Hello,

Our research group studies how people learn to steer by a camera picture alone. We need a small quadcopter for slow first-person flying, one that folds up so that each student can carry one. We build about 40 a year ourselves, and repair them ourselves.

It must run on the single 18650 cells we already own: flat top, 65 mm long, 18.4 to 18.6 mm across, 3.6 V nominal, 3000 mAh, good for 30 A. We want 18 minutes of gentle flight per cell. Students change cells by hand in about ten seconds, and a cell put in backwards must do no damage. At 3.2 V the craft must still lift 1.4 times its own weight.

Folded, it goes into a case pocket of 190 x 70 x 60 mm, without tools or loose parts. In flight we steer between shelves and tree trunks, so it may be at most 190 mm wide over the turning propellers. Ready to fly, it should stay under 120 g.

It carries our 14 x 14 mm camera, which has an M2 thread in each side. Its view must be adjustable from level to 45° up. Our goggles receive at 5.8 GHz and our hand controllers send at 2.4 GHz. We load our own flight software.

Beginners crash. In a hard landing the cell may push with 50 N forwards or sideways, and one motor may take 10 N from below. Hitting a trunk may put 20 N sideways on one motor. A broken arm should be changed in 15 minutes with hand tools and no soldering. We fly in dry weather, from 0 to 35 °C.

All parts and outside work, with the cell, should cost no more than 180 euros per craft.

Regards

---

## What 18 minutes on one cell asks of the rotors

The cell alone weighs 46.5 g. I expect 100 g in all; adding up the pieces gives 107 g, and I size for that, so each rotor lifts 27 g in hover.

The ideal hover power at 0.262 N is T^1.5/√(2ρA) = 1.6 W for a 61 mm propeller and 2.4 W for a 40 mm one. With the large one I estimate 7 A for the motors and 1.2 A for the electronics: 8.2 A x 0.3 h = 2.5 Ah of the cell's 3.0. The small one would need about 10.7 + 1.2 A, or 3.6 Ah. So I take 61 mm, driven directly by bought 1103 motors wound for one cell (15,000 rpm/V).

| Per rotor | Propeller needs | Motor gives |
|---|---|---|
| Hover, about 21,000 rpm | 1.4 mN·m | 1.6 mN·m steady |
| Full throttle, 30,000 rpm | 2.8 mN·m | (4.9 − 0.4) A x 0.64 = 2.9 mN·m |

Full throttle needs 2.0 V of back-EMF + 4.9 A x 0.21 Ω + 20.4 A x 0.032 Ω = 3.68 V of open-circuit cell voltage, with 1 mΩ counted for a cut-off still to come. I estimate 54 g of lift per rotor there, and 44 g at 3.2 V.

## Folding into a 70 mm pocket

Open, the rotors stand 85 mm apart lengthwise and 107 mm across, which makes 168 mm over the blades. That cannot go into the pocket, so the arms must fold.

| Choice | Taken | Rejected, and why |
|---|---|---|
| Hinge | vertical pin | a horizontal pin: lift would work on the hinge and need a latch |
| Direction | front arms forward, rear arms aft, 45° each | all arms aft: at one height, front and rear arms would collide |
| Arm | 3 mm carbon rod, EI ≈ 477,000 N·mm², 0.45 g | 6 mm square PETG bar, EI ≈ 216,000 N·mm², about 1.9 g |
| Cell | lengthwise on top | between the plates: their 14 mm gap would have to exceed 18.6 mm |
| Cell hold | magnets and spring | strap in their place: holds better in a crash, but gives the contacts no pressure |

Folded, the rotors lie 111.4 mm apart lengthwise. With the blades turned along the arms this gives 172 mm. The blades must be turned first, or they strike the cell trough.

## A pivot that drags but does not clamp

Each arm ends in a block between the plates, with an M2 x 16 screw as its pin. Tightening the screw must not lock the arm, so the top plate rests on a printed cradle and leaves 0.2 mm over the block. An O-ring in the block's top is squeezed by 0.3 mm. At an estimated 40 N it gives 40 x 2 mm x 0.9 ≈ 70 mN·m of drag, 25 times the propeller's reaction torque.

The cradle wraps 225° round the block's eye. It holds the arm up during assembly, and its two ends are the open and folded stops. Only the lowest 2.8 mm of a shoulder touches, which keeps the lever on the stop's root short.

A trunk strike of 20 N x 45.5 mm = 910 N·mm lands on a contact of 1.65 x 2.8 mm at a radius of 4.7 mm: about 42 MPa. The rod presses the mouth of its socket with 6 x 20 x 39.8 / (3 x 5.9²) + 20 / (3 x 5.9) ≈ 47 MPa. PETG yields near 50 MPa. The stop's root is loaded across its layers, at an estimated 15 MPa of the 17 I allow. These are the frame's weakest places. For 10 N from below, the rod sees 10 x 36.8 / 2.65 = 139 MPa, which is little for carbon.

## Holding a cell that is nearly half the mass

The trough has low sides, so fingers can reach the cell. Its 0.9 mm side wall alone would see 50 x 6.2 x 6 / (73 x 0.9²) ≈ 31 MPa across the print layers, where I allow 17. Four saddles, each 3.2 mm thick, take the side load instead, at 50 x 1.9 x 6 / (12.8 x 2.46²) ≈ 7 MPa.

Forward load goes through the front contact into a 6 x 3 mm magnet and on to the end wall. Shear in the 0.9 mm of wall behind the magnet is 50 / (π x 6.3 x 0.9) = 2.8 MPa. A cross beam and corner gussets carry the load into the side walls.

At the rear, a bronze U spring with a 10 x 3 mm magnet takes up the cell's length. Plus and minus are sunk in the bed.

## One board and its leads

Processor, gyro, picture overlay, 2.4 GHz receiver, supplies and four speed controllers share one board of our own, 31.4 x 42.7 mm. Its processors are flashed through test pads, and the bottom plate has a window for USB. It sits on four silicone grommets, and a rubber post under the top plate presses it down. Two feeds, fused at 30 A and 3 A, each have a transistor that blocks a reversed cell.

The board depends on moving air, so it must not run long on the bench, and a forgotten cell must not run flat. A second transistor in each feed, of 1 mΩ, must therefore cut it when two things meet: the flight software reports the motors disarmed, and either the cell is below 3.0 V or a thermistor beside the hottest chips is above 110 °C. The feeds stay cut until the cell is lifted out. Heat cuts USB's feed too. Without the report the feeds stay on: nothing switches off a low cell in the air, because that would drop the craft; the overlay warns instead. The second transistors and the thermistor aren't in the model yet.

Motor leads run along the nose side of the rods to keyed plugs, so an arm comes off without soldering. The rear ones pass through an arch between the cradles. The cell connects through an XT30 plug rated at 15 A steady, so the 20 A of full throttle is for bursts. The 5.8 GHz transmitter is taped to the bottom plate, partly under the board's tail, and its antenna leaves aft.

The camera sits between two cheeks on its side screws. The bay has no floor, so the case can swing.

## Pieces for forty craft

A mould at an assumed 4,000 euros would add 100 euros to each of 40 craft, more than half the budget. That decides for filament printing.

| Piece | Material | Process | What it asks of the shape |
|---|---|---|---|
| Bottom plate | PETG | printed, cheeks up; pilots and camera holes drilled | flat underside |
| Top plate | PETG | printed, trough up; six screw holes drilled in one jig | 2.4 mm holes, since two prints never match exactly |
| Pivot block, 4 | PETG | printed upright and solid, drilled | bore and socket square to each other |
| Motor mount, 4 | PETG | printed solid, motor face on the bed, drilled | flat motor face |
| Rear contact | phosphor bronze, nickel-plated | laser cut, bent | one blank |
| Front contact | brass C260, nickel-plated | laser cut, bent | one blank |
| Control board | FR4, eight layers | etched, placed, reflowed | – |

Rods, motors, propellers, camera, transmitter, magnets, plugs, O-rings, grommets, inserts and screws are bought. The screws that go into metal threads carry a dry nylon patch, which leaves nothing on the plastic.

## Building and mending it

1. Set six inserts in the bottom plate. Add board screws, grommets and transmitter, then the tested board, antenna and camera.
2. Bond each rod into block and mount, both clamped on one flat plate, which sets the motor upright. Screw on the motor, lower the block into its cradle, and plug in the leads. Lay in the O-rings.
3. Solder the cell leads to the contacts before these go into the top plate. Join the power plug, lay the plate on its four pegs and drive six screws.
4. Press on the propellers, each shaft standing on a 1.5 mm pin through its mount, so that the bearings take none of the force. Push in the cell.

To change an arm for a complete spare: cell out, six screws, one plug.

## Check against the brief

| Target | Verdict |
|---|---|
| 40 a year | met: nothing needs a mould |
| 18 min | to be tested; 2.5 of 3.0 Ah by estimate, and (7 A x (120 / 107)^1.5 + 1.2 A) x 0.3 h = 2.9 Ah if the changes below bring it to 120 g. That leaves 5% for a cold or aged cell, so mass or hover current must come down |
| 18650 cell | met for 18.4 mm, with 0.2 mm of play; not shown at 18.6 mm, which just fills the bed and the space between the gussets: both must be widened for the print's tolerance, then tested |
| Cell change in 10 s | to be tested with the strap |
| Reversed cell harmless | to be tested; both feeds are blocked |
| Lift 1.4 x weight at 3.2 V | to be tested; 4 x 44 / 107 = 1.6 by estimate, and 4 x 44 / 120 = 1.47 at 120 g, only 5% above the need, so the changes below must stay light |
| Folded 190 x 70 x 60 mm | met: 172 x 57 x 53 mm; the soft rear leads have 6.7 mm a side beyond the motors |
| 190 mm wide in flight | met: 168 mm |
| Under 120 g | to be weighed with the changes below, which may add 13 g; 107 g by adding up without them. Together that is 120 g, not under it, and the two plates' 20 cm³ or so of PETG weigh about 25 g if printed solid, some 10 g more than this sum leaves for them: their fill has to be settled and their shape lightened |
| Camera, level to 45° | met: −9° to 52° |
| 5.8 and 2.4 GHz links | range to be tested |
| Own software | met: loaded through test pads; USB is for settings. It must report disarming, or the feeds are not cut |
| 50 N forwards and sideways | to be tested; the saddles see 7 MPa, but the front wall's bending has to be worked out |
| 10 N from below | to be tested; the rod is safe, the insert's hold is unproven |
| 20 N sideways on a motor | to be tested; 42 to 47 MPa is close to yield, so the block needs a deeper rod socket and the cradle a thicker wall at its stops |
| Arm change in 15 min, no soldering | to be tested |
| 0 to 35 °C, dry | missed by estimate: the hottest chips reach about 138 °C in 35 °C air, against 125 °C; measure under the propellers' wash. A heat spreader must bring their rise from 103 K to below 90 K; its size and mass have to be worked out |
| 180 euros | not costed; printing, bought rods and stock motors serve it, but all parts and outside work must be priced before release |

Two more needs are missed. The motors' plugs carry more than their catalogue current, so their temperature must be measured. Keyed plugs rated for the 4.9 A of full throttle must replace them, and need more room under the board and in the arches of the rear leads. Their type and the new layout have to be worked out. And with no strap, the cell is held upward by only about 6 N, so a crash can throw it out. A strap from the top plate must go over it, at the cost of some seconds per change. Its fastening, which must open by hand and yet hold in a crash, has to be worked out, and its hold tested.

## Loose cells, hot plugs and hot boards

The model that follows has none of these four remedies yet: spreader, stronger plugs, strap and cut-off. All hold up its release, and so does the test of the cut-off for a low cell and a hot board, since a damaged cell or an overheated plug can start a fire, and a failed chip drops the craft.

design.py (build123d, millimetres) builds the pieces and their assembly, and ends with product, the parts list, where each made piece names the folder of its shop programs. Its other words: bodies: what moves as one, the first standing still; joins: how the copies of a body hold; joints: a tree, each at 0 in the pose drawn; after: joints that move first; holds_by: the pair that keeps a setting, or hand, or load; flexible: thin and springy; stops: copies that meet at the end of a range; cables: drawn only; order: each copy with the way it comes from, and how far; show: about six seconds of the product at work; yearly: how many are made in a year; spec: the ratings, loads, sizes and flows of such a product; drives: what moves each axis; balances: it walks, flies, swims or balances. Part 1 of 2:

FILE: design.py
"""Folding FPV quadcopter on one 18650 cell: printed frame, carbon rod arms, four 1103 outrunners.

The body's sizes have x toward the nose and y to the craft's left; CRAFT turns it to its heading.
"""
import math

from build123d import *


HEADING = -90  # the nose points to -y

# Plates
PLATE, GAP, BEVEL = 2, 14, 0.5
DECK = PLATE + GAP  # underside of the top plate
TOP = DECK + PLATE
TAIL_X, FRONT_X, BODY_W = -37.2, 30, 32
LOBE_L, LOBE_W, CORNER_R = 34, 54, 4
NOSE_X, NOSE_W, NOSE_R, FINGER_R = 40.5, 22, 4.5, 1.9
CHEEK_X, BAY_W, BAY_X, BAY_LEAD_IN = 33, 14, 36.5, 0.4  # bay for a 14 x 14 nano camera; the cheeks spring onto it
WELL_X = 31.5  # from here on the bay has no floor, so that the camera's case swings free
WINDOW_L, WINDOW_W, WINDOW_R, WINDOW_AT = 10, 5.6, 2, 11.8
SPARE_X, SPARE_PITCH, SIGHT_D = -23, (20, 21), 3  # spare holes that pass the screws of a 20 x 20 stack
POST_X, POST_Y, POST_W, TAIL_WALL, LEDGE_Z = -27.2, 7.4, 6.6, 1.6, 15.2  # tail posts, and the ledge under the rear contact
TAIL_SEAT = DECK + 1  # the tail screws' heads are sunk in the trough's floor, away from the cell
PEG_D, PEG_H, PEG_PLAY, PEG_AT = 2, 1.2, 0.2, ((35, 8.8), (-4.2, 19))  # pegs on cheeks and webs locate the top plate
LEAD_IN = 0.3

# Screws and inserts
M2, M2_PITCH, M2_CLEAR, M2_PILOT = 2, 0.4, 2.2, 1.7
TOP_CLEAR = 2.4  # ISO 273 medium: the top plate's six screws all find their inserts
BUTTON_D, BUTTON_H, BUTTON_HEX = 3.5, 1.1, 1.3
LONG_SCREW, SHORT_SCREW = 16, 6
INSERT_D, INSERT_L, INSERT_HOLE, POST_HOLE = 3, 2.5, 3.4, 5.8  # heat-set insert M2 x 2.5, drawn at the size of its hole without its 3.2 knurl
M16, M16_PITCH, M16_CLEAR, M16_HEAD, M16_HEAD_H, M16_L = 1.6, 0.35, 1.8, 4, 0.6, 7  # wafer heads spread the load on the print
RING_BORE, RING_CORD, RING_SQUEEZE, RING_PLAY = 2.5, 1.5, 0.3, 0.2  # O-ring in each pivot block: its squeeze sets the arm's drag
DRILL_POINT = 118

# Arms
PIVOT_X, PIVOT_Y, ARM_L, FOLD = 10.2, 21.4, 45.5, 45
ARM_Z = 4.4  # underside of blocks and mounts
EYE_D, HEAD_W, HEAD_TO, HEAD_R, SHOULDER = 7.4, 8, 8.7, 6.5, 45  # the shoulders are radial, at this angle to the rod
BLOCK_GAP = 0.2  # the top plate bears on the cradles, and only the O-ring on the block
BLOCK_H = DECK - ARM_Z - BLOCK_GAP
RING_SEAT = DECK - ARM_Z - RING_CORD + RING_SQUEEZE
STOP_H, STOP_RELIEF = 2.8, 3  # only the foot of a shoulder meets its stop, which so bears 20 N at the motor; above, it is cut back so many degrees
CRADLE_D, CRADLE_PLAY, CRADLE_Y = 11, 0.15, 16.2  # a wall more than half round each eye; its two ends stop the arm, open and folded
BUTTRESS_Y, BUTTRESS_L, BUTTRESS_Z = 14, 8.2, 7.6  # behind the folded stop, under the board
WEB_Y, WEB_T = 19.2, 1.6
ARCH_X, ARCH_W, ARCH_Z = 1.3, 7.6, 12  # way of the rear motor's plug and leads
ROD_D, ROD_L, ROD_FROM, ROD_UP, SOCKET_D = 3, 41, 2.8, 2.8, 3.1  # sockets with a bond line for epoxy
MOUNT_H, MOUNT_BACK, MOUNT_BACK_R, MOUNT_LOBE_R, MOUNT_COVE_R = 5.4, 8.4, 2.8, 2.2, 1.4
RELIEF_D = 3  # a countersink gives room for the shaft's end
ANVIL_HOLE = 1.8  # lets a 1.5 pin back the shaft while a propeller is pressed on
MOTOR_Z = ARM_Z + MOUNT_H

# Motor 1103: 4 x M1.6 on an 8.5 circle. Heights from its mounting face
MOTOR_PCD, LUG_D, LUG_H, BASE_D, BASE_H = 8.5, 3.2, 2, 6.4, 1.2
LUG = MOTOR_PCD / 2 * math.sqrt(0.5)
BELL_D, BELL_WALL, BELL_FROM, BELL_TO, CAP_TO, SEAT_Z = 13.7, 0.45, 3.6, 8.8, 10.3, 11.3
SPOKES, SPOKE_W, SPOKE_KNEE, CAP_HUB_D, SEAT_D, RIM_D = 5, 1.2, 5, 5.6, 4.4, 11.6
SHAFT_D, SHAFT_FROM, SHAFT_TO = 1.5, 0.1, 16.3
TUBE_D, TUBE_H, SHOULDER_D = 5, 8, 3.3
BEARING_D, BEARING_H, BEARING_Z = 4, 2, (0.8, 6)  # 681X, 1.5 x 4 x 2
STATOR_D, STATOR_H, STATOR_Z, TEETH, TOOTH_W, YOKE_D, SHOE_T, SLOT_W = 11, 3, 4.6, 9, 0.9, 6, 0.45, 0.7
COIL_T, COIL_END = 0.55, 0.8
POLES, AIR_GAP, POLE_H, POLE_GAP = 12, 0.12, 3.6, 0.6
WASHER_D, WASHER_T, CLIP_D, CLIP_T, GROOVE_D = 2.3, 0.2, 2.8, 0.3, 1.2

# Propeller. Rows: radius, leading edge (ahead, height), trailing edge (ahead, height), thickness
HUB_D, HUB_H, HUB_BORE, PROP_R = 4.8, 6.2, 1.49, 30.5
BLADE = [(1.6, 1.0, 4.5, -1.2, 2.6, 0.9), (3.2, 1.5, 4.5, -2.1, 2.4, 0.8), (5, 2.4, 4.5, -2.9, 2.2, 0.7), (7.5, 3.2, 4.6, -3.5, 2.1, 0.6),
         (11, 3.4, 4.7, -3.8, 2.2, 0.6), (15, 3.2, 4.7, -3.8, 2.4, 0.5), (19, 2.9, 4.7, -3.7, 2.7, 0.5), (23, 2.5, 4.7, -3.5, 3.0, 0.4),
         (26, 1.9, 4.6, -3.1, 3.4, 0.4), (28.5, 1.3, 4.5, -2.4, 3.7, 0.3), (29.8, 0.7, 4.4, -1.6, 4.0, 0.3), (PROP_R, 0.0, 4.3, -0.8, 4.2, 0.2)]

# Arm: name, fore or aft, left or right, way of turning, blade angle, spoke angle
ARMS = [("front right", 1, -1, 1, 25, 32), ("rear right", -1, -1, -1, 35, 45), ("front left", 1, 1, -1, -28, 60), ("rear left", -1, 1, 1, 58, 10)]

# Control board: whoop pattern 26 x 26. Places on it are from its centre
BOARD_X, BOARD_Z, BOARD_T, BOARD_W, BOARD_PITCH, BOARD_HOLE, BOARD_R = 10.3, 8.3, 1, 31.4, 26, 3, 2.7
BOARD_TAIL, POWER_MOUTH, NOTCH_W = -27, -21.5, 12  # two ears beside the power plug carry receiver and overlay
MOTOR_SOCKET = (7.6, 7.6)  # the middle pin of each, on the underside
CAMERA_SOCKET, VIDEO_SOCKET, USB_SOCKET = (12.3, 0), (-23.8, -10.2), (0, 0)  # JST SH, on the underside
AERIAL_PAD, AERIAL_D, AERIAL_L, AERIAL_DROP, AERIAL_R = (-25.6, 14.2), 0.6, 31, 3, 2  # quarter wave at 2.4 GHz
USB_WINDOW = (5, 8)
SH_PITCH, SH_H, SH_BACK, SH_MOUTH, SH_WALL, SH_DEEP, SH_GRIP, SH_PRESS, CORE_D = 1, 2.9, -1.7, 2.6, 0.4, 3, 2, 0.02, 0.6  # JST SH, side entry
MX_PITCH, MX_W, MX_H, MX_BACK, MX_MOUTH, MX_WALL, MX_DEEP, MX_GRIP, MX_KEY = 1.25, 5.5, 3.4, -1, 4.5, 0.6, 3, 1.3, 0.3  # 1.25 mm motor plug
XT_W, XT_H, XT_PITCH, XT_BODY, XT_LEGS, XT_LEG_D, XT_WALL, XT_DEEP, XT_GRIP, XT_KEY = 10, 5, 5, 9, 13.1, 1.6, 0.7, 6, 6.4, 1.4  # XT30
BUFFER_D, BUFFER_SINK, BUFFER_SQUEEZE = 6, 0.6, 0.9  # rubber post over the USB socket: it holds the board on its grommets with 7 N
BUFFER_L = DECK + BUFFER_SINK - BOARD_Z - BOARD_T + BUFFER_SQUEEZE
BOSS_D, BOSS_Z, HEAD_BORE_D, HEAD_BORE_H = 4.2, 5.2, 3.9, 1.2  # bores for the heads
GROMMET_D, GROMMET_NECK, GROMMET_NECK_H, GROMMET_BORE = 4.4, 3.1, 0.9, 1.9

# Trough and cell: 18650, 18.4 x 65
CELL_D, CELL_L, CELL_Z = 18.4, 65, 27.4
TROUGH_X, TROUGH_W, TROUGH_H, SIDE_H = 38.5, 20.6, 15.4, 7.2
SIDE_T, END_T, FLOOR_T, BED_PLAY, GUSSET_REAR = 0.9, 1.2, 1, 0.1, 10.6
GUSSET_STEP, HORN = 0.1, ((28.7, 0), (28.2, 1.1), (30.1, 0.8))  # the gussets stand in from the sides, and the front ones end in a small horn
FLOOR_Z = TOP + FLOOR_T
SADDLES, SADDLE_PITCH, SADDLE_T, SADDLE_H = 4, 16, 3.2, 5.4  # ribs that take the cell's side load off the walls
BEAM_T, BEAM_FROM, BEAM_TO = 1.4, 21.8, 33  # across the front wall, around the magnet
MARK_X, MARK_L, MARK_W, MARK_Z = 16, 7, 1.4, 17.6  # plus and minus, sunk in the bed
MAGNET_T, PLUS_MAGNET_D, MINUS_MAGNET_D, MAGNET_SINK, MAGNET_PLAY = 3, 6, 10, 0.3, 0.15
FRONT_WALL, REAR_WALL = TROUGH_X - END_T, TAIL_X + END_T  # their inner faces
LEAD_Y, LEAD_D, LEAD_R, LEAD_SLOT, LEAD_SLOT_X = 7.4, 1.8, 5.4, (6, 2.4), 29.6  # 20 AWG silicone cell leads
SLOT_PLAY = 0.2

# Front contact: a brass strip over its magnet, ending in a ramp that is sunk in the wall's boss
STRIP_T, STRIP_R, STRIP_W, FOOT_W, FOOT_H, FOOT_R = 0.3, 0.6, 5, 17, 2.2, 0.8
STEP_Z, PLUS_MAGNET_Z, KNEE_Z, KNEE_R, RAMP, RAMP_L = 22.7, 26.2, 29.3, 2, 30, 1.4
GUARD_W, GUARD_BACK = 10.4, 0.45  # the boss, and how far it stays behind the strip's face
PLUS_X = FRONT_WALL + MAGNET_SINK - MAGNET_T - STRIP_T  # the cell's two ends
MINUS_X = PLUS_X - CELL_L
RAMP_X = PLUS_X + (KNEE_R + STRIP_T) * (1 - math.cos(math.radians(RAMP))) + RAMP_L * math.sin(math.radians(RAMP))  # where the strip's face ends
RAMP_Z = KNEE_Z + (KNEE_R + STRIP_T) * math.sin(math.radians(RAMP)) + RAMP_L * math.cos(math.radians(RAMP))
# A strip's runs: straight, then a bend's angle and inner radius
STRIP_RUNS = [(STEP_Z - STRIP_T - STRIP_R - FLOOR_Z, 90, STRIP_R), (FRONT_WALL - PLUS_X - 2 * (STRIP_R + STRIP_T), -90, STRIP_R),
              (KNEE_Z - STEP_Z - STRIP_R, -RAMP, KNEE_R), (RAMP_L, 0, 0)]

# Rear contact: a bronze U spring of 8 N/mm, which a 65 cell bends by PRELOAD. Its leg leans so far that the root stays behind the cell's sleeved rim
LEAF_T, LEAF_W, LEAF_TOP, LEAF_CORNER = 0.5, 14.4, 33.2, 1.5
LEAF_R, LEAF_Z, LEAN, PRELOAD, DRAWN_IN = 1, 15.4, 7, 1, 0.4
CREST_Z, CREST_W, CURL_R, CURL, TIP_L = 28.6, 9, 6.5, 48, 0.8  # the crest meets only the can's bare base, and curls back as a lead-in
EAR_NECK, EAR_W, EAR_FROM, EAR_TO, EAR_R, SOLDER_Y, SOLDER_D = 1.2, 3.2, 8.4, 11.8, 1.2, 10.2, 1.2  # solder ears, which also hold it under the plate
LEG_L = (CREST_Z - LEAF_Z - LEAF_R - LEAF_T - (CURL_R - LEAF_R) * math.sin(math.radians(LEAN))) / math.cos(math.radians(LEAN))
LEG_X = MINUS_X + DRAWN_IN - (CURL_R + LEAF_T) * (1 - math.cos(math.radians(LEAN)))  # top of the leg's face
LEG_Z = CREST_Z - (CURL_R + LEAF_T) * math.sin(math.radians(LEAN))
SOLE_L = LEG_X - LEG_L * math.sin(math.radians(LEAN)) - (LEAF_R + LEAF_T) * (1 + math.cos(math.radians(LEAN))) - REAR_WALL
SOLE_X = REAR_WALL + LEAF_R + LEAF_T + SOLE_L / 2
LEAF_RUNS = [(LEAF_TOP - LEAF_Z - LEAF_R - LEAF_T, 90, LEAF_R), (SOLE_L, 90 - LEAN, LEAF_R), (LEG_L, LEAN + CURL, CURL_R), (TIP_L, 0, 0)]

# Camera: lengths along its line of sight, from the tilt axis
CAMERA_X, CAMERA_Z, TILT = 37.3, 8.4, 31
TILT_RANGE = (-9, 52)  # the case meets the top plate, and the lens barrel the trough
CASE_BACK, CASE_FRONT, CASE_W, CASE_H, EAR_D = -4.4, -1.6, 14, 14, 4.4
HOLDER_D, HOLDER_TO, THREAD_D, BARREL_FROM, BARREL_TO, BARREL_D, GLASS_D = 8.8, 2.4, 8, 4.2, 8.6, 9.8, 7

# Video transmitter and antenna
VTX_X, VTX_L, VTX_W, VTX_T, CAN_H, TAPE_T = -16.9, 13, 15, 0.8, 1.4, 1
UFL_X, UFL_D, UFL_H = -21.4, 2, 1.2
COAX_D, COAX_BEND_X, COAX_R, COAX_RISE, COAX_L = 1.3, -28.4, 9, 68, 27
WHIP_RISE, SLEEVE_D, SLEEVE_L, TIP_D, WHIP_L = 57, 3.3, 10, 1.9, 19.8
UFL_Z = PLATE + TAPE_T + VTX_T
COAX_Z = UFL_Z + 1.7
WIRE_D, TWIST = 0.8, 24  # 30 AWG motor leads, one turn in this length

UP = (Align.CENTER, Align.CENTER, Align.MIN)
DOWN = (Align.CENTER, Align.CENTER, Align.MAX)
PIVOTS = [(fore * PIVOT_X, side * PIVOT_Y) for _, fore, side, *_ in ARMS]
SWINGS = [(side * (90 - fore * (90 - FOLD)), side * (90 - fore * 90)) for _, fore, side, *_ in ARMS]  # each arm's angle, open and folded
POSTS = [(POST_X, -POST_Y), (POST_X, POST_Y)]
PEGS = [(x, side * y) for x, y in PEG_AT for side in (1, -1)]
STUDS = [(BOARD_X + fore * BOARD_PITCH / 2, side * BOARD_PITCH / 2) for _, fore, side, *_ in ARMS]
LUGS = [(u * LUG, v * LUG) for u in (1, -1) for v in (1, -1)]


def polar(r, angle):
    return r * math.cos(math.radians(angle)), r * math.sin(math.radians(angle))


def turned(points):
    """A section (radius, height) to revolve about Z."""
    with BuildSketch(Plane.XZ) as section:
        Polygon(*points, align=None)
    return section.sketch


def plate_outline():
    with BuildSketch() as outline:
        with Locations(((TAIL_X + FRONT_X) / 2, 0)):
            RectangleRounded(FRONT_X - TAIL_X, BODY_W, CORNER_R)
        RectangleRounded(LOBE_L, LOBE_W, CORNER_R)
        Rectangle(NOSE_X, NOSE_W, align=(Align.MIN, Align.CENTER))
    return outline.sketch


def sector(r, start, end):
    """A wedge from the origin between two angles, reaching at least to r."""
    with BuildSketch() as wedge:
        Polygon((0, 0), *[polar(2 * r, start + (end - start) * k / 4) for k in range(5)], align=None)
    return wedge.sketch


def block_plan(shoulder):
    """The eye, and the head between its two radial shoulders."""
    with BuildSketch() as plan:
        Rectangle(HEAD_TO, HEAD_W, align=(Align.MIN, Align.CENTER))
        with Locations((HEAD_TO - HEAD_R, 0)):
            Circle(HEAD_R, mode=Mode.INTERSECT)
        fillet(plan.vertices().filter_by(lambda v: v.X > EYE_D / 2 and abs(v.Y) > 1), 1)
        add(sector(HEAD_TO, -shoulder, shoulder), mode=Mode.INTERSECT)
        Circle(EYE_D / 2)
    return plan.sketch


def strip_section(start, heading, runs, thickness):
    """A bent strip seen from the side, along its middle line."""
    with BuildSketch(Plane.XZ) as section:
        with BuildLine():
            for straight, angle, radius in runs:
                start = PolarLine(start, straight, heading) @ 1
                if angle:
                    start = JernArc(start, polar(1, heading), radius + thickness / 2, angle) @ 1
                    heading += angle
        trace(line_width=thickness)
    return section.sketch


def ear_corners():
    """One solder ear of the rear contact: (out from the middle, along the strip, corner radius)."""
    side = [(LEAF_W / 2, EAR_NECK / 2, 0), (EAR_FROM, EAR_NECK / 2, 0), (EAR_FROM + (EAR_W - EAR_NECK) / 2, EAR_W / 2, 0), (EAR_TO, EAR_W / 2, EAR_R)]
    return [(out, -along, r) for out, along, r in side] + side[::-1]


def rod_socket(depth):
    """A drilled socket with a lead-in, from z = 0 inward."""
    r = SOCKET_D / 2
    with BuildPart() as socket:
        revolve(turned([(0, 0), (r + 0.3, 0), (r, 0.3), (r, depth), (0, depth + r / math.tan(math.radians(DRILL_POINT / 2)))]))
    return socket.part


def antenna_path():
    """From the transmitter's socket aft, then up past the tail."""
    with BuildLine(Plane.XZ) as path:
        Line((UFL_X, COAX_Z), (COAX_BEND_X, COAX_Z))
        bend = CenterArc((COAX_BEND_X, COAX_Z + COAX_R), COAX_R, -90, -COAX_RISE)
        PolarLine(bend @ 1, COAX_L, 180 - COAX_RISE)
    return path.wire()


def make_bottom_plate():
    with BuildPart() as plate:
        extrude(plate_outline(), PLATE)
        chamfer([e for e in plate.edges().group_by(Axis.Z)[-1] if e.center().X < FRONT_X + 1], BEVEL)
        # Nose: two cheeks, with the camera's bay open between them
        with BuildSketch(Plane.XZ):
            with Locations((CHEEK_X, 0)):
                Rectangle(NOSE_X - CHEEK_X, DECK, align=Align.MIN)
        extrude(amount=NOSE_W / 2, both=True)
        fillet(plate.edges().filter_by(Axis.Y).group_by(Axis.X)[-1].sort_by(Axis.Z)[0], NOSE_R)
        with Locations((WELL_X, 0, 0)):
            Box(NOSE_X - WELL_X, BAY_W, DECK, align=(Align.MIN, Align.CENTER, Align.MIN), mode=Mode.SUBTRACT)
        with BuildSketch(Plane.YZ.offset(CHEEK_X)):
            with Locations((0, DECK)):
                Trapezoid(BAY_W + 2 * BAY_LEAD_IN, BAY_LEAD_IN, 45, rotation=180, align=(Align.CENTER, Align.MIN))
        extrude(amount=NOSE_X - CHEEK_X, mode=Mode.SUBTRACT)
        with BuildSketch(Plane.XZ):
            with Locations((CAMERA_X, CAMERA_Z)):
                Circle(M2_CLEAR / 2)
        extrude(amount=NOSE_W, both=True, mode=Mode.SUBTRACT)
        # A cradle and buttress for each pivot block, and the web between each pair
        with BuildSketch():
            with Locations(*PIVOTS):
                Circle(CRADLE_D / 2)
            Rectangle(LOBE_L, 2 * CRADLE_Y, mode=Mode.SUBTRACT)
            with Locations((0, WEB_Y), (0, -WEB_Y)):
                Rectangle(2 * PIVOT_X, WEB_T)
            with Locations(*[(x, y) for x, y in PEGS if x < 0]):
                Circle(PEG_D / 2 + 0.4)
        extrude(amount=DECK)
        with BuildSketch():
            with GridLocations(2 * PIVOT_X, PIVOT_Y + BUTTRESS_Y, 2, 2):
                RectangleRounded(BUTTRESS_L, PIVOT_Y - BUTTRESS_Y, 1)
        extrude(amount=BUTTRESS_Z)
        for (x, y), angles in zip(PIVOTS, SWINGS):
            r = EYE_D / 2 + CRADLE_PLAY
            with BuildSketch(Plane.XY.offset(ARM_Z)):
                with Locations((x, y)):
                    add(sector(CRADLE_D / 2, min(angles) - SHOULDER, max(angles) + SHOULDER))
                    Circle(HEAD_TO, mode=Mode.INTERSECT)
                    Circle(r)
            extrude(amount=DECK - ARM_Z, mode=Mode.SUBTRACT)
            with Locations((x, y, DECK)):
                Cone(r, r + LEAD_IN, LEAD_IN, align=DOWN, mode=Mode.SUBTRACT)
        with BuildSketch(Plane.XZ) as arch:
            with Locations((ARCH_X, ARM_Z)):
                Rectangle(ARCH_W, ARCH_Z - ARM_Z, align=(Align.CENTER, Align.MIN))
            chamfer(arch.vertices().group_by(Axis.Y)[-1], ARCH_W / 4)
        extrude(amount=WEB_Y + WEB_T / 2, both=True, mode=Mode.SUBTRACT)
        with Locations(*[(x, y, DECK) for x, y in PEGS]):
            Cylinder(PEG_D / 2, PEG_H, align=UP)
        chamfer(plate.edges().group_by(Axis.Z)[-1], LEAD_IN)
        # Tail posts, and the wall with the antenna's slot
        with BuildSketch():
            with Locations((TAIL_X, 0)):
                Rectangle(POST_X - TAIL_X, 2 * (POST_Y - POST_W / 2 + TAIL_WALL), align=(Align.MIN, Align.CENTER))
            with Locations((TAIL_X + TAIL_WALL, 0)):
                Rectangle(POST_X - TAIL_X, 2 * POST_Y - POST_W, align=(Align.MIN, Align.CENTER), mode=Mode.SUBTRACT)
        extrude(amount=LEDGE_Z)
        with BuildSketch():
            with Locations(*POSTS):
                RectangleRounded(POST_W, POST_W, 2)
        extrude(amount=DECK)
        with BuildSketch(Plane.XZ):
            with Locations((COAX_BEND_X, COAX_Z + COAX_R)):
                Circle(COAX_R + COAX_D / 2)
        extrude(amount=COAX_D / 2 + 0.1, both=True, mode=Mode.SUBTRACT)
        with Locations(*[(x, y, ARM_Z) for x, y in PIVOTS]):
            Cylinder(INSERT_D / 2, INSERT_HOLE, align=DOWN, mode=Mode.SUBTRACT)
        with Locations(*[(x, y, DECK) for x, y in POSTS]):
            Cylinder(INSERT_D / 2, POST_HOLE, align=DOWN, mode=Mode.SUBTRACT)
        # Board bosses for thread-forming screws, and the windows under the board
        with Locations(*STUDS):
            Cylinder(BOSS_D / 2, BOSS_Z, align=UP)
            Cylinder(M2_PILOT / 2, BOSS_Z, align=UP, mode=Mode.SUBTRACT)
            Cylinder(HEAD_BORE_D / 2, HEAD_BORE_H, align=UP, mode=Mode.SUBTRACT)
        with BuildSketch():
            with Locations((BOARD_X, 0)), PolarLocations(WINDOW_AT, 4, 45):
                RectangleRounded(WINDOW_W, WINDOW_L, WINDOW_R)
            with Locations((BOARD_X + USB_SOCKET[0], USB_SOCKET[1])):
                RectangleRounded(*USB_WINDOW, 1)
        extrude(amount=PLATE, mode=Mode.SUBTRACT)
    return plate.part


def make_top_plate():
    """Drawn at its height in the craft."""
    rim, side, rear, front = TOP + TROUGH_H, TOP + SIDE_H, REAR_WALL, FRONT_WALL
    with BuildPart() as plate:
        extrude(Plane.XY.offset(DECK) * plate_outline(), PLATE)
        chamfer([e for e in plate.edges().group_by(Axis.Z)[-1] if e.center().X < FRONT_X + 1], BEVEL)
        fillet(plate.edges().filter_by(Axis.Y).group_by(Axis.X)[-1].sort_by(Axis.Z)[-1], FINGER_R)
        with Locations((BAY_X, 0, DECK)):
            Box(NOSE_X - BAY_X, BAY_W, PLATE, align=(Align.MIN, Align.CENTER, Align.MIN), mode=Mode.SUBTRACT)
        # Trough: low sides with a gusset at each corner
        with BuildSketch(Plane.XZ):
            Polygon((TAIL_X, DECK), (BAY_X, DECK), (TROUGH_X, TOP), (TROUGH_X, rim), (front, rim), (front, side), (rear, side), (rear, rim), (TAIL_X, rim), align=None)
        extrude(amount=TROUGH_W / 2, both=True)
        with Locations(((rear + front) / 2, 0, FLOOR_Z)):
            Box(front - rear, TROUGH_W - 2 * SIDE_T, TROUGH_H, align=UP, mode=Mode.SUBTRACT)
        for hand in (1, -1):
            with BuildSketch(Plane.XZ.offset(hand * ((TROUGH_W - SIDE_T) / 2 - GUSSET_STEP))):
                Polygon((rear, side), (rear + GUSSET_REAR, side), (rear, rim), align=None)
                Polygon((front, side), (front, rim), *[(x, side + up) for x, up in reversed(HORN)], align=None)
            extrude(amount=SIDE_T / 2, both=True)
        with Locations((MINUS_X + CELL_L / 2, 0, FLOOR_Z)), GridLocations(SADDLE_PITCH, 0, SADDLES, 1):
            Box(SADDLE_T, TROUGH_W, SADDLE_H, align=UP)
        with BuildSketch(Plane.XZ):
            Polygon((front, BEAM_FROM), (front, BEAM_TO), (front - BEAM_T, BEAM_TO - BEAM_T), (front - BEAM_T, BEAM_FROM + BEAM_T), align=None)
        extrude(amount=TROUGH_W / 2 - SIDE_T, both=True)
        # Boss round the front magnet: its top leads the cell in, and covers the edges of the contact
        face = PLUS_X + GUARD_BACK
        with BuildSketch(Plane.XZ):
            Polygon((front, BEAM_FROM), (front, rim), (RAMP_X, RAMP_Z), (face, RAMP_Z - (RAMP_X - face) / math.tan(math.radians(RAMP))),
                    (face, BEAM_FROM + front - face), align=None)
        extrude(amount=GUARD_W / 2, both=True)
        with BuildSketch(Plane.XZ):
            deep = STRIP_T / math.cos(math.radians(RAMP)) + 0.1
            Polygon((PLUS_X, RAMP_Z), (PLUS_X, KNEE_Z), (RAMP_X + deep - (RAMP_Z - KNEE_Z) * math.tan(math.radians(RAMP)), KNEE_Z), (RAMP_X + deep, RAMP_Z), align=None)
            with Locations((PLUS_X, FLOOR_Z)):
                Rectangle(front - PLUS_X, PLUS_MAGNET_Z - PLUS_MAGNET_D / 2 - FLOOR_Z + 1, align=Align.MIN)
        extrude(amount=STRIP_W / 2 + SLOT_PLAY, both=True, mode=Mode.SUBTRACT)
        with BuildSketch(Plane.YZ.offset(PLUS_X)):  # seat for the 6 x 3 magnet
            with Locations((0, PLUS_MAGNET_Z)):
                Circle(PLUS_MAGNET_D / 2 + MAGNET_PLAY)
        extrude(amount=STRIP_T + MAGNET_T, mode=Mode.SUBTRACT)
        with BuildSketch(Plane.YZ.offset(MINUS_X - 1)):  # bed for an 18650 cell of up to 18.6
            with Locations((0, CELL_Z + BED_PLAY)):
                Circle(CELL_D / 2 + BED_PLAY)
        extrude(amount=CELL_L + 1.3, mode=Mode.SUBTRACT)
        with BuildSketch(Plane.XY.offset(MARK_Z)):  # polarity
            with Locations((MINUS_X + CELL_L / 2 + MARK_X, 0)):
                Rectangle(MARK_L, MARK_W)
                Rectangle(MARK_W, MARK_L)
            with Locations((MINUS_X + CELL_L / 2 - MARK_X, 0)):
                Rectangle(MARK_W, MARK_L)
        extrude(amount=FLOOR_Z - MARK_Z, mode=Mode.SUBTRACT)
        with BuildSketch(Plane.XY.offset(DECK)):  # screws, the rear contact and the plus lead
            with Locations(*PIVOTS, *POSTS):
                Circle(TOP_CLEAR / 2)
            with Locations((rear, 0)):
                Rectangle(LEG_X + SLOT_PLAY - rear, LEAF_W + 2 * SLOT_PLAY, align=(Align.MIN, Align.CENTER))
            with Locations((LEAD_SLOT_X, LEAD_Y)):
                SlotOverall(*LEAD_SLOT)
        extrude(amount=PLATE + FLOOR_T, mode=Mode.SUBTRACT)
        with Locations(*[(x, y, DECK) for x, y in PEGS]):
            Cylinder(PEG_D / 2 + PEG_PLAY, PEG_H + SLOT_PLAY, align=UP, mode=Mode.SUBTRACT)
        with Locations((BOARD_X + USB_SOCKET[0], USB_SOCKET[1], DECK)):
            Cylinder(BUFFER_D / 2 + PEG_PLAY, BUFFER_SINK, align=UP, mode=Mode.SUBTRACT)
        with Locations(*[(x, y, TAIL_SEAT) for x, y in POSTS]):
            Cylinder(HEAD_BORE_D / 2, FLOOR_Z - TAIL_SEAT, align=UP, mode=Mode.SUBTRACT)
        with BuildSketch(Plane.XY.offset(DECK)):  # over the board screws, and the spare pattern
            with Locations(*STUDS):
                Circle(SIGHT_D / 2)
            with Locations((SPARE_X, 0)), GridLocations(*SPARE_PITCH, 2, 2):
                Circle(SIGHT_D / 2)
        extrude(amount=PLATE, mode=Mode.SUBTRACT)
    return plate.part


def make_pivot_block():
    """The pivot is the Z axis, and the rod leaves along +x."""
    with BuildPart() as block:
        extrude(block_plan(SHOULDER), STOP_H)
        extrude(block_plan(SHOULDER - STOP_RELIEF), BLOCK_H)
        r, recess = M2_CLEAR / 2, RING_BORE / 2 + RING_CORD + RING_PLAY
        revolve(turned([(0, 0), (r, 0), (r, RING_SEAT - LEAD_IN), (r + LEAD_IN, RING_SEAT), (recess, RING_SEAT), (recess, BLOCK_H), (0, BLOCK_H)]), mode=Mode.SUBTRACT)
        with Locations(Location((HEAD_TO, 0, ROD_UP), (0, -90, 0))):
            add(rod_socket(HEAD_TO - ROD_FROM), mode=Mode.SUBTRACT)
    return block.part


def make_motor_mount():
    """The motor's axis is the Z axis, and the rod comes from -x."""
    half = LUG + MOUNT_LOBE_R
    lean = math.degrees(math.asin(LUG / (MOUNT_LOBE_R + MOUNT_COVE_R)))
    out, along = LUG + polar(MOUNT_LOBE_R, lean)[0], LUG - polar(MOUNT_LOBE_R, lean)[1]  # where a cove meets a lobe
    with BuildPart() as mount:
        with BuildSketch():
            with BuildLine():
                RadiusArc((out, -along), (out, along), MOUNT_COVE_R)
                for s in (1, -1):
                    ThreePointArc((out, s * along), (half, s * LUG), (along, s * out))
                    RadiusArc((along, s * out), (-along, s * out), s * MOUNT_COVE_R)
                    RadiusArc((-along, s * out), (-LUG, s * half), -s * MOUNT_LOBE_R)
                FilletPolyline((-LUG, half), (-MOUNT_BACK, half), (-MOUNT_BACK, -half), (-LUG, -half), radius=MOUNT_BACK_R)
            make_face()
        extrude(amount=MOUNT_H, dir=(0, 0, 1))
        with Locations(*LUGS):  # 4 x M1.6 on 8.5
            Cylinder(M16_CLEAR / 2, MOUNT_H, align=UP, mode=Mode.SUBTRACT)
        with Locations((0, 0, MOUNT_H)):
            CounterSinkHole(ANVIL_HOLE / 2, RELIEF_D / 2, counter_sink_angle=90)
        with Locations(Location((-MOUNT_BACK, 0, ROD_UP), (0, 90, 0))):
            add(rod_socket(ROD_FROM + ROD_L - ARM_L + MOUNT_BACK), mode=Mode.SUBTRACT)
    return mount.part


def make_rod():
    with BuildPart() as rod:
        Cylinder(ROD_D / 2, ROD_L, align=UP)
        chamfer(rod.edges().filter_by(GeomType.CIRCLE), 0.2)
    return rod.part


def make_motor_base():
    with BuildPart() as base:
        with BuildSketch():
            Circle(BASE_D / 2)
            for turn in (45, -45):
                SlotCenterToCenter(MOTOR_PCD, LUG_D, rotation=turn)
        extrude(amount=BASE_H)
        with Locations(*LUGS):
            Cylinder(LUG_D / 2, LUG_H, align=UP)
        Cylinder(TUBE_D / 2, TUBE_H, align=UP)
        with Locations(*LUGS):
            Cylinder(M16 / 2, LUG_H, align=UP, mode=Mode.SUBTRACT)
        low, high, r, s = BEARING_Z[0] + BEARING_H, BEARING_Z[1], BEARING_D / 2, SHOULDER_D / 2
        revolve(turned([(0, 0), (r, 0), (r, low), (s, low), (s, high), (r, high), (r, TUBE_H), (0, TUBE_H)]), mode=Mode.SUBTRACT)
    return base.part


def make_stator():
    with BuildPart() as stator:
        with BuildSketch(Plane.XY.offset(STATOR_Z)):
            Circle(STATOR_D / 2)
            Circle(STATOR_D / 2 - SHOE_T, mode=Mode.SUBTRACT)
            with PolarLocations(STATOR_D / 2, TEETH, 180 / TEETH):
                Rectangle(2, SLOT_W, mode=Mode.SUBTRACT)
            with PolarLocations(0, TEETH):
                Rectangle(STATOR_D / 2 - SHOE_T / 2, TOOTH_W, align=(Align.MIN, Align.CENTER))
            Circle(YOKE_D / 2)
            Circle(TUBE_D / 2, mode=Mode.SUBTRACT)
        extrude(amount=STATOR_H)
    return stator.part


def make_winding():
    """A coil round each tooth, and the ring of crossovers under the stack."""
    with BuildPart(mode=Mode.PRIVATE) as coil:
        with BuildSketch(Plane.YZ.offset(YOKE_D / 2)):
            with Locations((0, STATOR_Z + STATOR_H / 2)):
                RectangleRounded(TOOTH_W + 2 * COIL_T, STATOR_H + 2 * COIL_END, COIL_END)
                Rectangle(TOOTH_W, STATOR_H, mode=Mode.SUBTRACT)
        extrude(amount=(STATOR_D - YOKE_D) / 2 - SHOE_T - 0.15)
    with BuildPart() as winding:
        with PolarLocations(0, TEETH):
            add(coil.part)
        low, r = STATOR_Z - COIL_END - 0.2, YOKE_D / 2
        revolve(turned([(r - 0.3, low), (r + 0.6, low), (r + 0.6, low + 0.6), (r - 0.3, low + 0.6)]))
    return winding.part


def make_bearing_ring(bore, outside):
    """One ring of a ball bearing; balls and shields are drawn as part of the outer ring"""
    with BuildPart() as ring:
        Cylinder(outside / 2, BEARING_H, align=UP)
        Hole(bore / 2)
    return ring.part


def make_bell():
    r, inner = BELL_D / 2, BELL_D / 2 - BELL_WALL
    with BuildPart() as bell:
        revolve(turned([(SHAFT_D / 2, TUBE_H), (WASHER_D / 2, TUBE_H), (WASHER_D / 2, BELL_TO), (CAP_HUB_D / 2, BELL_TO), (CAP_HUB_D / 2, CAP_TO - 1),
                        (SPOKE_KNEE, CAP_TO - 1), (RIM_D / 2, BELL_TO - 0.6), (inner, BELL_TO - 0.6), (inner, BELL_FROM), (r, BELL_FROM), (r, BELL_TO),
                        (SPOKE_KNEE + 0.4, CAP_TO), (SEAT_D / 2, CAP_TO), (SEAT_D / 2, SEAT_Z), (SHAFT_D / 2, SEAT_Z)]))
        with BuildSketch(Plane.XY.offset(BELL_TO - 1)) as vents:
            Circle(RIM_D / 2)
            Circle(CAP_HUB_D / 2, mode=Mode.SUBTRACT)
            with PolarLocations(0, SPOKES):
                Rectangle(r, SPOKE_W, align=(Align.MIN, Align.CENTER), mode=Mode.SUBTRACT)
            fillet(vents.vertices().filter_by(lambda v: math.hypot(v.X, v.Y) < SPOKE_KNEE), 0.7)
        extrude(amount=SEAT_Z, mode=Mode.SUBTRACT)
        with BuildSketch(Plane.XY.offset(BELL_TO + 0.2)):  # the rim lies lower than the spokes
            Circle(r + 1)
            Circle(SPOKE_KNEE, mode=Mode.SUBTRACT)
            with PolarLocations(0, SPOKES):
                Rectangle(r + 2, SPOKE_W, align=(Align.MIN, Align.CENTER), mode=Mode.SUBTRACT)
        extrude(amount=SEAT_Z, mode=Mode.SUBTRACT)
    return bell.part


def make_pole_ring():
    """Twelve magnets on their bond line."""
    outside = BELL_D / 2 - BELL_WALL
    with BuildPart() as poles:
        with BuildSketch(Plane.XY.offset(STATOR_Z + (STATOR_H - POLE_H) / 2)):
            Circle(outside)
            Circle(STATOR_D / 2 + AIR_GAP, mode=Mode.SUBTRACT)
            with PolarLocations(outside - 0.15, POLES):
                Rectangle(1, POLE_GAP, align=(Align.MAX, Align.CENTER), mode=Mode.SUBTRACT)
        extrude(amount=POLE_H)
    return poles.part


def make_shaft():
    r, g, top = SHAFT_D / 2, GROOVE_D / 2, BEARING_Z[0] - WASHER_T
    with BuildPart() as shaft:
        revolve(turned([(0, SHAFT_FROM), (r, SHAFT_FROM), (r, top - CLIP_T), (g, top - CLIP_T), (g, top), (r, top), (r, SHAFT_TO - 0.2), (r - 0.2, SHAFT_TO), (0, SHAFT_TO)]))
    return shaft.part


def make_shaft_washer():
    with BuildPart() as washer:
        Cylinder(WASHER_D / 2, WASHER_T, align=DOWN)
        Hole(SHAFT_D / 2)
    return washer.part


def make_shaft_clip():
    with BuildPart() as clip:
        with BuildSketch():
            Circle(CLIP_D / 2)
            Circle(GROOVE_D / 2, mode=Mode.SUBTRACT)
            Rectangle(CLIP_D, GROOVE_D - 0.2, align=(Align.MIN, Align.CENTER), mode=Mode.SUBTRACT)
        extrude(amount=-CLIP_T)
    return clip.part


def make_propeller(way):
    """way: 1 turns anticlockwise seen from above, -1 clockwise."""
    with BuildPart(mode=Mode.PRIVATE) as blade:
        for r, lead, lead_z, trail, trail_z, thick in BLADE:
            nose, tail = Vector(way * lead, lead_z), Vector(way * trail, trail_z)
            crest, camber = nose + (tail - nose) * 0.45, Vector(0, 0.04 * (lead - trail))
            edge = Vector(0, thick / 6)
            with BuildSketch(Plane.YZ.offset(r)):
                with BuildLine():
                    Spline(nose + edge, crest + camber + Vector(0, thick / 2), tail + edge)
                    Line(tail + edge, tail - edge)
                    Spline(tail - edge, crest + camber - Vector(0, thick / 2), nose - edge)
                    Line(nose - edge, nose + edge)
                make_face()
        loft()
    with BuildPart() as propeller:
        Cylinder(HUB_D / 2, HUB_H, align=UP, rotation=(0, 0, 90))
        fillet(propeller.edges().group_by(Axis.Z)[-1], 0.4)
        with PolarLocations(0, 2):
            add(blade.part)
        Cylinder(HUB_BORE / 2, HUB_H, align=UP, mode=Mode.SUBTRACT)
        with Locations((0, 0, HUB_H)):
            Cylinder(HUB_D / 4, 0.5, align=DOWN, mode=Mode.SUBTRACT)
    return propeller.part


def make_button_screw(length):
    """M2 button head after ISO 7380."""
    with BuildPart() as screw:
        with BuildSketch(Plane.XZ):
            with BuildLine():
                Polyline((0.9, BUTTON_H), (0, BUTTON_H), (0, -length), (M2 / 2 - 0.2, -length), (M2 / 2, 0.2 - length), (M2 / 2, 0), (BUTTON_D / 2, 0), (BUTTON_D / 2, 0.2))
                RadiusArc((BUTTON_D / 2, 0.2), (0.9, BUTTON_H), -1.6)
            make_face()
        revolve()
        with BuildSketch(Plane.XY.offset(BUTTON_H)):
            RegularPolygon(BUTTON_HEX / 2, 6, major_radius=False)
        extrude(amount=-0.8, mode=Mode.SUBTRACT)
    return screw.part


def make_motor_screw():
    with BuildPart() as screw:
        Cylinder(M16_HEAD / 2, M16_HEAD_H, align=UP)
        fillet(screw.edges().group_by(Axis.Z)[-1], 0.3)
        Cylinder(M16 / 2, M16_L, align=DOWN)
        with BuildSketch(Plane.XY.offset(M16_HEAD_H)):
            Rectangle(1.4, 0.35)
            Rectangle(0.35, 1.4)
        extrude(amount=-0.4, mode=Mode.SUBTRACT)
    return screw.part


def make_friction_ring():
    """Drawn free."""
    with BuildPart() as ring:
        Torus((RING_BORE + RING_CORD) / 2, RING_CORD / 2, align=UP)
    return ring.part


def make_insert():
    with BuildPart() as insert:
        Cylinder(INSERT_D / 2, INSERT_L, align=DOWN)
        Hole(M2 / 2)
    return insert.part


def make_control_board():
    with BuildPart() as board:
        with BuildSketch() as outline:
            with Locations((BOARD_TAIL, 0)):
                Rectangle(BOARD_W / 2 - BOARD_TAIL, BOARD_W, align=(Align.MIN, Align.CENTER))
                Rectangle(POWER_MOUTH - BOARD_TAIL, NOTCH_W, align=(Align.MIN, Align.CENTER), mode=Mode.SUBTRACT)
            fillet(outline.vertices().filter_by(lambda v: v.X < 0), 0.8)
            fillet(outline.vertices().group_by(Axis.X)[-1], BOARD_R)
            with GridLocations(BOARD_PITCH, BOARD_PITCH, 2, 2):
                Circle(BOARD_HOLE / 2, mode=Mode.SUBTRACT)
        extrude(amount=BOARD_T)
    return board.part


def make_socket(ways):
    """It hangs under the board, with its mouth toward +x."""
    with BuildPart() as socket:
        with Locations((SH_MOUTH, 0, -SH_H / 2)):
            Box(SH_MOUTH - SH_BACK, (ways + 2) * SH_PITCH, SH_H, align=(Align.MAX, Align.CENTER, Align.CENTER))
            Box(SH_DEEP, (ways + 1) * SH_PITCH, SH_H - 2 * SH_WALL, align=(Align.MAX, Align.CENTER, Align.CENTER), mode=Mode.SUBTRACT)
    return socket.part


def make_plug(ways):
    with BuildPart() as plug:
        with Locations((SH_MOUTH, 0, -SH_H / 2)):
            Box(SH_DEEP, (ways + 1) * SH_PITCH + SH_PRESS, SH_H - 2 * SH_WALL, align=(Align.MAX, Align.CENTER, Align.CENTER))
            Box(SH_GRIP, (ways + 2) * SH_PITCH, SH_H - SH_WALL, align=(Align.MIN, Align.CENTER, Align.CENTER))
    return plug.part


def motor_plug_section(tight=0):
    """Keyed by a rib."""
    with BuildSketch() as section:
        Rectangle(MX_W - 2 * MX_WALL + tight, MX_H - 2 * MX_WALL)
        with Locations((MX_PITCH, MX_H / 2 - MX_WALL)):
            Rectangle(2 * MX_KEY, 2 * MX_KEY)
    return Plane.YZ.offset(MX_MOUTH) * Pos(0, -MX_H / 2) * section.sketch


def make_motor_socket():
    """It hangs under the board on its pins, with its mouth toward +x."""
    with BuildPart() as socket:
        with Locations((MX_MOUTH, 0, 0)):
            Box(MX_MOUTH - MX_BACK, MX_W, MX_H, align=(Align.MAX, Align.CENTER, Align.MAX))
        extrude(motor_plug_section(), -MX_DEEP, mode=Mode.SUBTRACT)
    return socket.part


def make_motor_plug():
    with BuildPart() as plug:
        extrude(motor_plug_section(SH_PRESS), -MX_DEEP)
        extrude(motor_plug_section(SH_PRESS), MX_GRIP)
    return plug.part


def power_section(inset):
    """Keyed by two bevels on its minus side."""
    with BuildSketch() as section:
        Rectangle(XT_W - 2 * inset, XT_H - 2 * inset)
        chamfer(section.vertices().group_by(Axis.X)[-1], XT_KEY - inset / 2)
    return Plane.YZ * Pos(0, XT_H / 2) * section.sketch


def make_power_socket():
    """It lies on the board, with its mouth at x = 0 toward -x."""
    with BuildPart() as socket:
        extrude(power_section(0), XT_BODY)
        extrude(power_section(XT_WALL), XT_DEEP, mode=Mode.SUBTRACT)
        for side in (1, -1):
            with BuildLine(Plane.XZ.offset(side * XT_PITCH / 2)):
                FilletPolyline((XT_BODY, XT_H / 2), (XT_LEGS, XT_H / 2), (XT_LEGS, 0), radius=XT_LEG_D)
            with BuildSketch(Plane.XY):
                with Locations((XT_LEGS, -side * XT_PITCH / 2)):
                    Circle(XT_LEG_D / 2)
            sweep()
    return socket.part


def make_power_plug():
    with BuildPart() as plug:
        extrude(power_section(XT_WALL - SH_PRESS / 2), XT_DEEP)
        extrude(power_section(0), -XT_GRIP)
    return plug.part


def make_aerial():
    """The receiver's wire: down from its pad, then aft."""
    run = AERIAL_L - AERIAL_DROP + AERIAL_R * (2 - math.pi / 2)
    with BuildPart() as aerial:
        with BuildLine(Plane.XZ):
            FilletPolyline((0, 0), (0, -AERIAL_DROP), (-run, -AERIAL_DROP), radius=AERIAL_R)
        with BuildSketch():
            Circle(AERIAL_D / 2)
        sweep()
    return aerial.part


def make_buffer():
    """Drawn free."""
    with BuildPart() as buffer:
        Cylinder(BUFFER_D / 2, BUFFER_L, align=DOWN)
    return buffer.part


def make_grommet():
    """Its neck is squeezed between the screw and the board's hole."""
    h = BOARD_Z - BOSS_Z
    with BuildPart() as grommet:
        Cylinder(GROMMET_D / 2, h, align=UP)
        fillet(grommet.edges().group_by(Axis.Z)[0], 0.5)
        Cylinder(GROMMET_NECK / 2, h + GROMMET_NECK_H, align=UP)
        Hole(GROMMET_BORE / 2)
    return grommet.part


def make_cell():
    """Flat top; the plus end is at z = CELL_L."""
    r = CELL_D / 2
    with BuildPart() as cell:
        Cylinder(r, CELL_L, align=UP)
        fillet(cell.edges().filter_by(GeomType.CIRCLE), 0.6)
        with Locations((0, 0, CELL_L - 3.5)):  # the can's crimp bead under the sleeve
            Torus(r + 1.3, 1.5, mode=Mode.SUBTRACT)
        revolve(turned([(4.2, CELL_L), (4.5, CELL_L - 0.4), (6.5, CELL_L - 0.4), (6.5, CELL_L)]), mode=Mode.SUBTRACT)
    return cell.part


def make_magnet(d):
    with BuildPart() as magnet:
        Cylinder(d / 2, MAGNET_T, align=UP)
        chamfer(magnet.edges().filter_by(GeomType.CIRCLE), 0.15)
    return magnet.part


def make_rear_contact():
    """A U whose back lies on the rear wall, and whose front leg tapers to the crest. Drawn at its place in the craft, DRAWN_IN into the cell."""
    root = LEG_Z - LEG_L * math.cos(math.radians(LEAN))
    with BuildPart() as contact:
        extrude(strip_section((REAR_WALL + LEAF_T / 2, LEAF_TOP), -90, LEAF_RUNS, LEAF_T), LEAF_W / 2, both=True)
        fillet(contact.edges().filter_by(Axis.X).filter_by(lambda e: abs(e.center().Z - LEAF_TOP) < 0.01), LEAF_CORNER)
        with BuildSketch(Plane.YZ.offset(REAR_WALL + 2 * LEAF_T)):
            for side in (1, -1):
                Polygon(*[(side * y, z) for y, z in ((LEAF_W / 2, root), (LEAF_W / 2, 2 * CREST_Z), (CREST_W / 2, 2 * CREST_Z), (CREST_W / 2, LEG_Z))[::side]], align=None)
        extrude(amount=LEG_X - REAR_WALL, mode=Mode.SUBTRACT)
        with BuildSketch(Plane.XY.offset(LEAF_Z)) as ears:
            for side in (1, -1):
                Polygon(*[(SOLE_X - side * along, side * out) for out, along, _ in ear_corners()], align=None)
            fillet(ears.vertices().filter_by(lambda v: abs(v.Y) > SOLDER_Y), EAR_R)
            with Locations((SOLE_X, SOLDER_Y), (SOLE_X, -SOLDER_Y)):
                Circle(SOLDER_D / 2, mode=Mode.SUBTRACT)
        extrude(amount=LEAF_T)
    return contact.part


def make_front_contact():
    """A stepped strip whose foot lies on the end wall. Drawn at its place in the craft"""
    with BuildPart() as contact:
        extrude(strip_section((FRONT_WALL - STRIP_T / 2, FLOOR_Z), 90, STRIP_RUNS, STRIP_T), STRIP_W / 2, both=True)
        with BuildSketch(Plane.YZ.offset(FRONT_WALL - STRIP_T)):
            with Locations((0, FLOOR_Z)):
                RectangleRounded(FOOT_W, FOOT_H, FOOT_R, align=(Align.CENTER, Align.MIN))
        extrude(amount=STRIP_T)
    return contact.part

def make_camera():
    """It looks along +x, and tilts about the Y axis."""
    with BuildPart() as camera:
        with BuildSketch(Plane.YZ.offset(CASE_BACK)):
            RectangleRounded(CASE_W, CASE_H, 1)
        extrude(amount=CASE_FRONT - CASE_BACK)
        with BuildSketch() as lens:
            r, g = BARREL_D / 2, GLASS_D / 2
            Polygon((CASE_FRONT, 0), (BARREL_TO - 0.9, 0), (BARREL_TO - 0.9, g), (BARREL_TO, g + 0.3), (BARREL_TO, r), (BARREL_FROM, r), (BARREL_FROM, THREAD_D / 2),
                    (HOLDER_TO, THREAD_D / 2), (HOLDER_TO, HOLDER_D / 2), (CASE_FRONT, HOLDER_D / 2), align=None)
            fillet(lens.vertices().group_by(Axis.Y)[-1], 0.4)
        revolve(axis=Axis.X)
        with BuildSketch(Plane.XZ):
            with Locations((CASE_FRONT / 2, 0)):
                SlotCenterToCenter(-CASE_FRONT, EAR_D)
        extrude(amount=BAY_W / 2, both=True)
        with Locations(Location((0, BAY_W / 2, 0), (-90, 0, 0)), Location((0, -BAY_W / 2, 0), (90, 0, 0))):
            Cylinder(M2 / 2, 2.8, align=DOWN, mode=Mode.SUBTRACT)
    return camera.part


def make_lens():
    with BuildPart() as lens:
        with BuildSketch():
            with BuildLine():
                Polyline((BARREL_TO - 0.1, 0), (BARREL_TO - 0.9, 0), (BARREL_TO - 0.9, GLASS_D / 2), (BARREL_TO - 0.8, GLASS_D / 2))
                TangentArc((BARREL_TO - 0.1, 0), (BARREL_TO - 0.8, GLASS_D / 2), tangent=(0, 1))
            make_face()
        revolve(axis=Axis.X)
    return lens.part


def make_tape():
    with BuildPart() as tape:
        Box(VTX_L - 2, VTX_W - 2, TAPE_T, align=UP)
    return tape.part


def make_transmitter():
    """Board, screening can and U.FL socket"""
    with BuildPart() as vtx:
        with BuildSketch():
            RectangleRounded(VTX_L, VTX_W, 1)
        extrude(amount=VTX_T)
        with Locations((VTX_L / 2 - 0.5, 0, VTX_T)):
            Box(VTX_L - 5, VTX_W - 2, CAN_H, align=(Align.MAX, Align.CENTER, Align.MIN))
        with Locations((UFL_X - VTX_X, 0, VTX_T)):
            Cylinder(UFL_D / 2, UFL_H, align=UP)
    return vtx.part


def make_antenna_lead():
    """U.FL plug and coaxial lead, drawn at their place in the craft."""
    path = antenna_path()
    with BuildPart() as lead:
        with BuildSketch(Plane(path @ 0, z_dir=path % 0)):
            Circle(COAX_D / 2)
        sweep(path=path)
        with Locations((UFL_X, 0, UFL_Z + 0.2)):
            Cylinder(UFL_D / 2 + 0.4, 2.3, align=UP)
            Cylinder(UFL_D / 2, UFL_H - 0.2, align=UP, mode=Mode.SUBTRACT)
    return lead.part


def make_antenna_whip():
    """Sleeve dipole in heat shrink; its mouth is at z = 0."""
    r, t = SLEEVE_D / 2, TIP_D / 2
    with BuildPart() as whip:
        with BuildSketch(Plane.XZ) as section:
            Polygon((0, 0), (r, 0), (r, SLEEVE_L), (t, SLEEVE_L + 2), (t, WHIP_L), (0, WHIP_L), align=None)
            fillet(section.vertices().filter_by(lambda v: v.X > 0.1), 0.5)
        revolve()
    return whip.part


CRAFT = Rot(0, 0, HEADING)
ARM_AT = [CRAFT * Location((x, y, 0), (0, 0, swing[0])) for (x, y), swing in zip(PIVOTS, SWINGS)]  # at the pivot, with +x along the arm
MOTOR_AT = [arm * Pos(ARM_L, 0, MOTOR_Z) for arm in ARM_AT]
BELL_AT = [Pos(motor.position) * Rot(0, 0, HEADING + arm[5]) for motor, arm in zip(MOTOR_AT, ARMS)]
PROP_AT = [Pos(motor.position) * Pos(0, 0, SEAT_Z) * Rot(0, 0, HEADING + arm[4]) for motor, arm in zip(MOTOR_AT, ARMS)]
CAMERA_AT = CRAFT * Location((CAMERA_X, 0, CAMERA_Z), (0, -TILT, 0))
BOARD_AT = CRAFT * Pos(BOARD_X, 0, BOARD_Z)
CAMERA_SOCKET_AT = BOARD_AT * Pos(*CAMERA_SOCKET)
VIDEO_SOCKET_AT = BOARD_AT * Pos(*VIDEO_SOCKET) * Rot(0, 0, 180)
MOTOR_SOCKET_AT = [BOARD_AT * Pos(fore * MOTOR_SOCKET[0], side * MOTOR_SOCKET[1]) * Rot(0, 0, side * 90) for _, fore, side, *_ in ARMS]
POWER_AT = BOARD_AT * Pos(POWER_MOUTH, 0, BOARD_T)
LEG_AT = CRAFT * Pos(LEG_X, 0, LEG_Z) * Rot(0, LEAN, 0)
ALONG_X = Rot(0, 90, 0)

if __name__ == "__main__":
    block, rod, mount, motor_screw, insert, grommet = make_pivot_block(), make_rod(), make_motor_mount(), make_motor_screw(), make_insert(), make_grommet()
    base, stator, winding, bell, poles = make_motor_base(), make_stator(), make_winding(), make_bell(), make_pole_ring()
    shaft, washer, clip = make_shaft(), make_shaft_washer(), make_shaft_clip()
    outer_ring, inner_ring = make_bearing_ring(WASHER_D + 0.1, BEARING_D), make_bearing_ring(SHAFT_D, WASHER_D)
    long_screw, short_screw = make_button_screw(LONG_SCREW), make_button_screw(SHORT_SCREW)
    anticlockwise, clockwise = make_propeller(1), make_propeller(-1)
    friction_ring, motor_socket, motor_plug = make_friction_ring(), make_motor_socket(), make_motor_plug()
    assembly = Compound(children=[
        CRAFT * make_bottom_plate(),  # Bottom plate-1
        CRAFT * make_top_plate(),  # Top plate-1
        *[CRAFT * Pos(x, y, ARM_Z) * insert for x, y in PIVOTS],  # Insert
        *[CRAFT * Pos(x, y, DECK) * insert for x, y in POSTS],  # Insert
        *[CRAFT * Pos(x, y, TOP) * long_screw for x, y in PIVOTS],  # Pivot screw
        *[CRAFT * Pos(x, y, TAIL_SEAT) * short_screw for x, y in POSTS],  # Tail screw
        *[arm * Pos(0, 0, ARM_Z) * block for arm in ARM_AT],  # Pivot block
        *[arm * Pos(0, 0, ARM_Z + RING_SEAT) * friction_ring for arm in ARM_AT],  # Friction ring
        *[arm * Pos(ROD_FROM, 0, ARM_Z + ROD_UP) * ALONG_X * rod for arm in ARM_AT],  # Rod
        *[arm * Pos(ARM_L, 0, ARM_Z) * mount for arm in ARM_AT],  # Motor mount
        *[motor * Pos(u, v, -MOUNT_H) * Rot(180, 0, 0) * motor_screw for motor in MOTOR_AT for u, v in LUGS],  # Motor screw
        *[motor * base for motor in MOTOR_AT],  # Motor base
        *[motor * stator for motor in MOTOR_AT],  # Motor stator
        *[motor * winding for motor in MOTOR_AT],  # Motor winding
        *[motor * Pos(0, 0, z) * outer_ring for motor in MOTOR_AT for z in BEARING_Z],  # Bearing outer ring
        *[motor * Pos(0, 0, z) * inner_ring for motor in MOTOR_AT for z in BEARING_Z],  # Bearing inner ring
        *[rotor * bell for rotor in BELL_AT],  # Motor bell
        *[rotor * poles for rotor in BELL_AT],  # Motor magnets
        *[rotor * shaft for rotor in BELL_AT],  # Motor shaft
        *[rotor * Pos(0, 0, BEARING_Z[0]) * washer for rotor in BELL_AT],  # Shaft washer
        *[rotor * Pos(0, 0, BEARING_Z[0] - WASHER_T) * clip for rotor in BELL_AT],  # Shaft clip
        *[place * anticlockwise for place, arm in zip(PROP_AT, ARMS) if arm[3] > 0],  # Propeller CCW
        *[place * clockwise for place, arm in zip(PROP_AT, ARMS) if arm[3] < 0],  # Propeller CW
        *[CRAFT * Pos(x, y, HEAD_BORE_H) * Rot(180, 0, 0) * long_screw for x, y in STUDS],  # Board screw
        *[CRAFT * Pos(x, y, BOSS_Z) * grommet for x, y in STUDS],  # Grommet
        BOARD_AT * make_control_board(),  # Control board-1
        CRAFT * Pos(BOARD_X + USB_SOCKET[0], USB_SOCKET[1], DECK + BUFFER_SINK) * make_buffer(),  # Board buffer-1
        *[place * motor_socket for place in MOTOR_SOCKET_AT],  # Motor socket
        *[place * motor_plug for place in MOTOR_SOCKET_AT],  # Motor plug
        POWER_AT * make_power_socket(),  # Power socket-1
        POWER_AT * make_power_plug(),  # Power plug-1
        BOARD_AT * Pos(*AERIAL_PAD) * make_aerial(),  # Receiver aerial-1
        CAMERA_SOCKET_AT * make_socket(3),  # Camera socket-1
        CAMERA_SOCKET_AT * make_plug(3),  # Camera plug-1
        VIDEO_SOCKET_AT * make_socket(4),  # Video socket-1
        VIDEO_SOCKET_AT * make_plug(4),  # Video plug-1
        CRAFT * Pos(VTX_X, 0, PLATE) * make_tape(),  # Foam tape-1
        CRAFT * Pos(VTX_X, 0, PLATE + TAPE_T) * make_transmitter(),  # Video transmitter-1
        CRAFT * make_antenna_lead(),  # Antenna lead-1
        CRAFT * Location(antenna_path() @ 1, (0, WHIP_RISE - 90, 0)) * make_antenna_whip(),  # Antenna whip-1
        CAMERA_AT * make_camera(),  # Camera-1
        CAMERA_AT * make_lens(),  # Camera lens-1
        *[CRAFT * Location((CAMERA_X, s * NOSE_W / 2, CAMERA_Z), (-s * 90, 0, 0)) * short_screw for s in (-1, 1)],  # Camera screw
        CRAFT * make_rear_contact(),  # Rear contact-1
        CRAFT * make_front_contact(),  # Front contact-1
        LEG_AT * Pos(-LEAF_T - MAGNET_T, 0, -MINUS_MAGNET_D / 2) * ALONG_X * make_magnet(MINUS_MAGNET_D),  # Rear magnet-1
        CRAFT * Pos(PLUS_X + STRIP_T, 0, PLUS_MAGNET_Z) * ALONG_X * make_magnet(PLUS_MAGNET_D),  # Front magnet-1
        CRAFT * Pos(MINUS_X, 0, CELL_Z) * ALONG_X * make_cell(),  # Cell-1
    ])
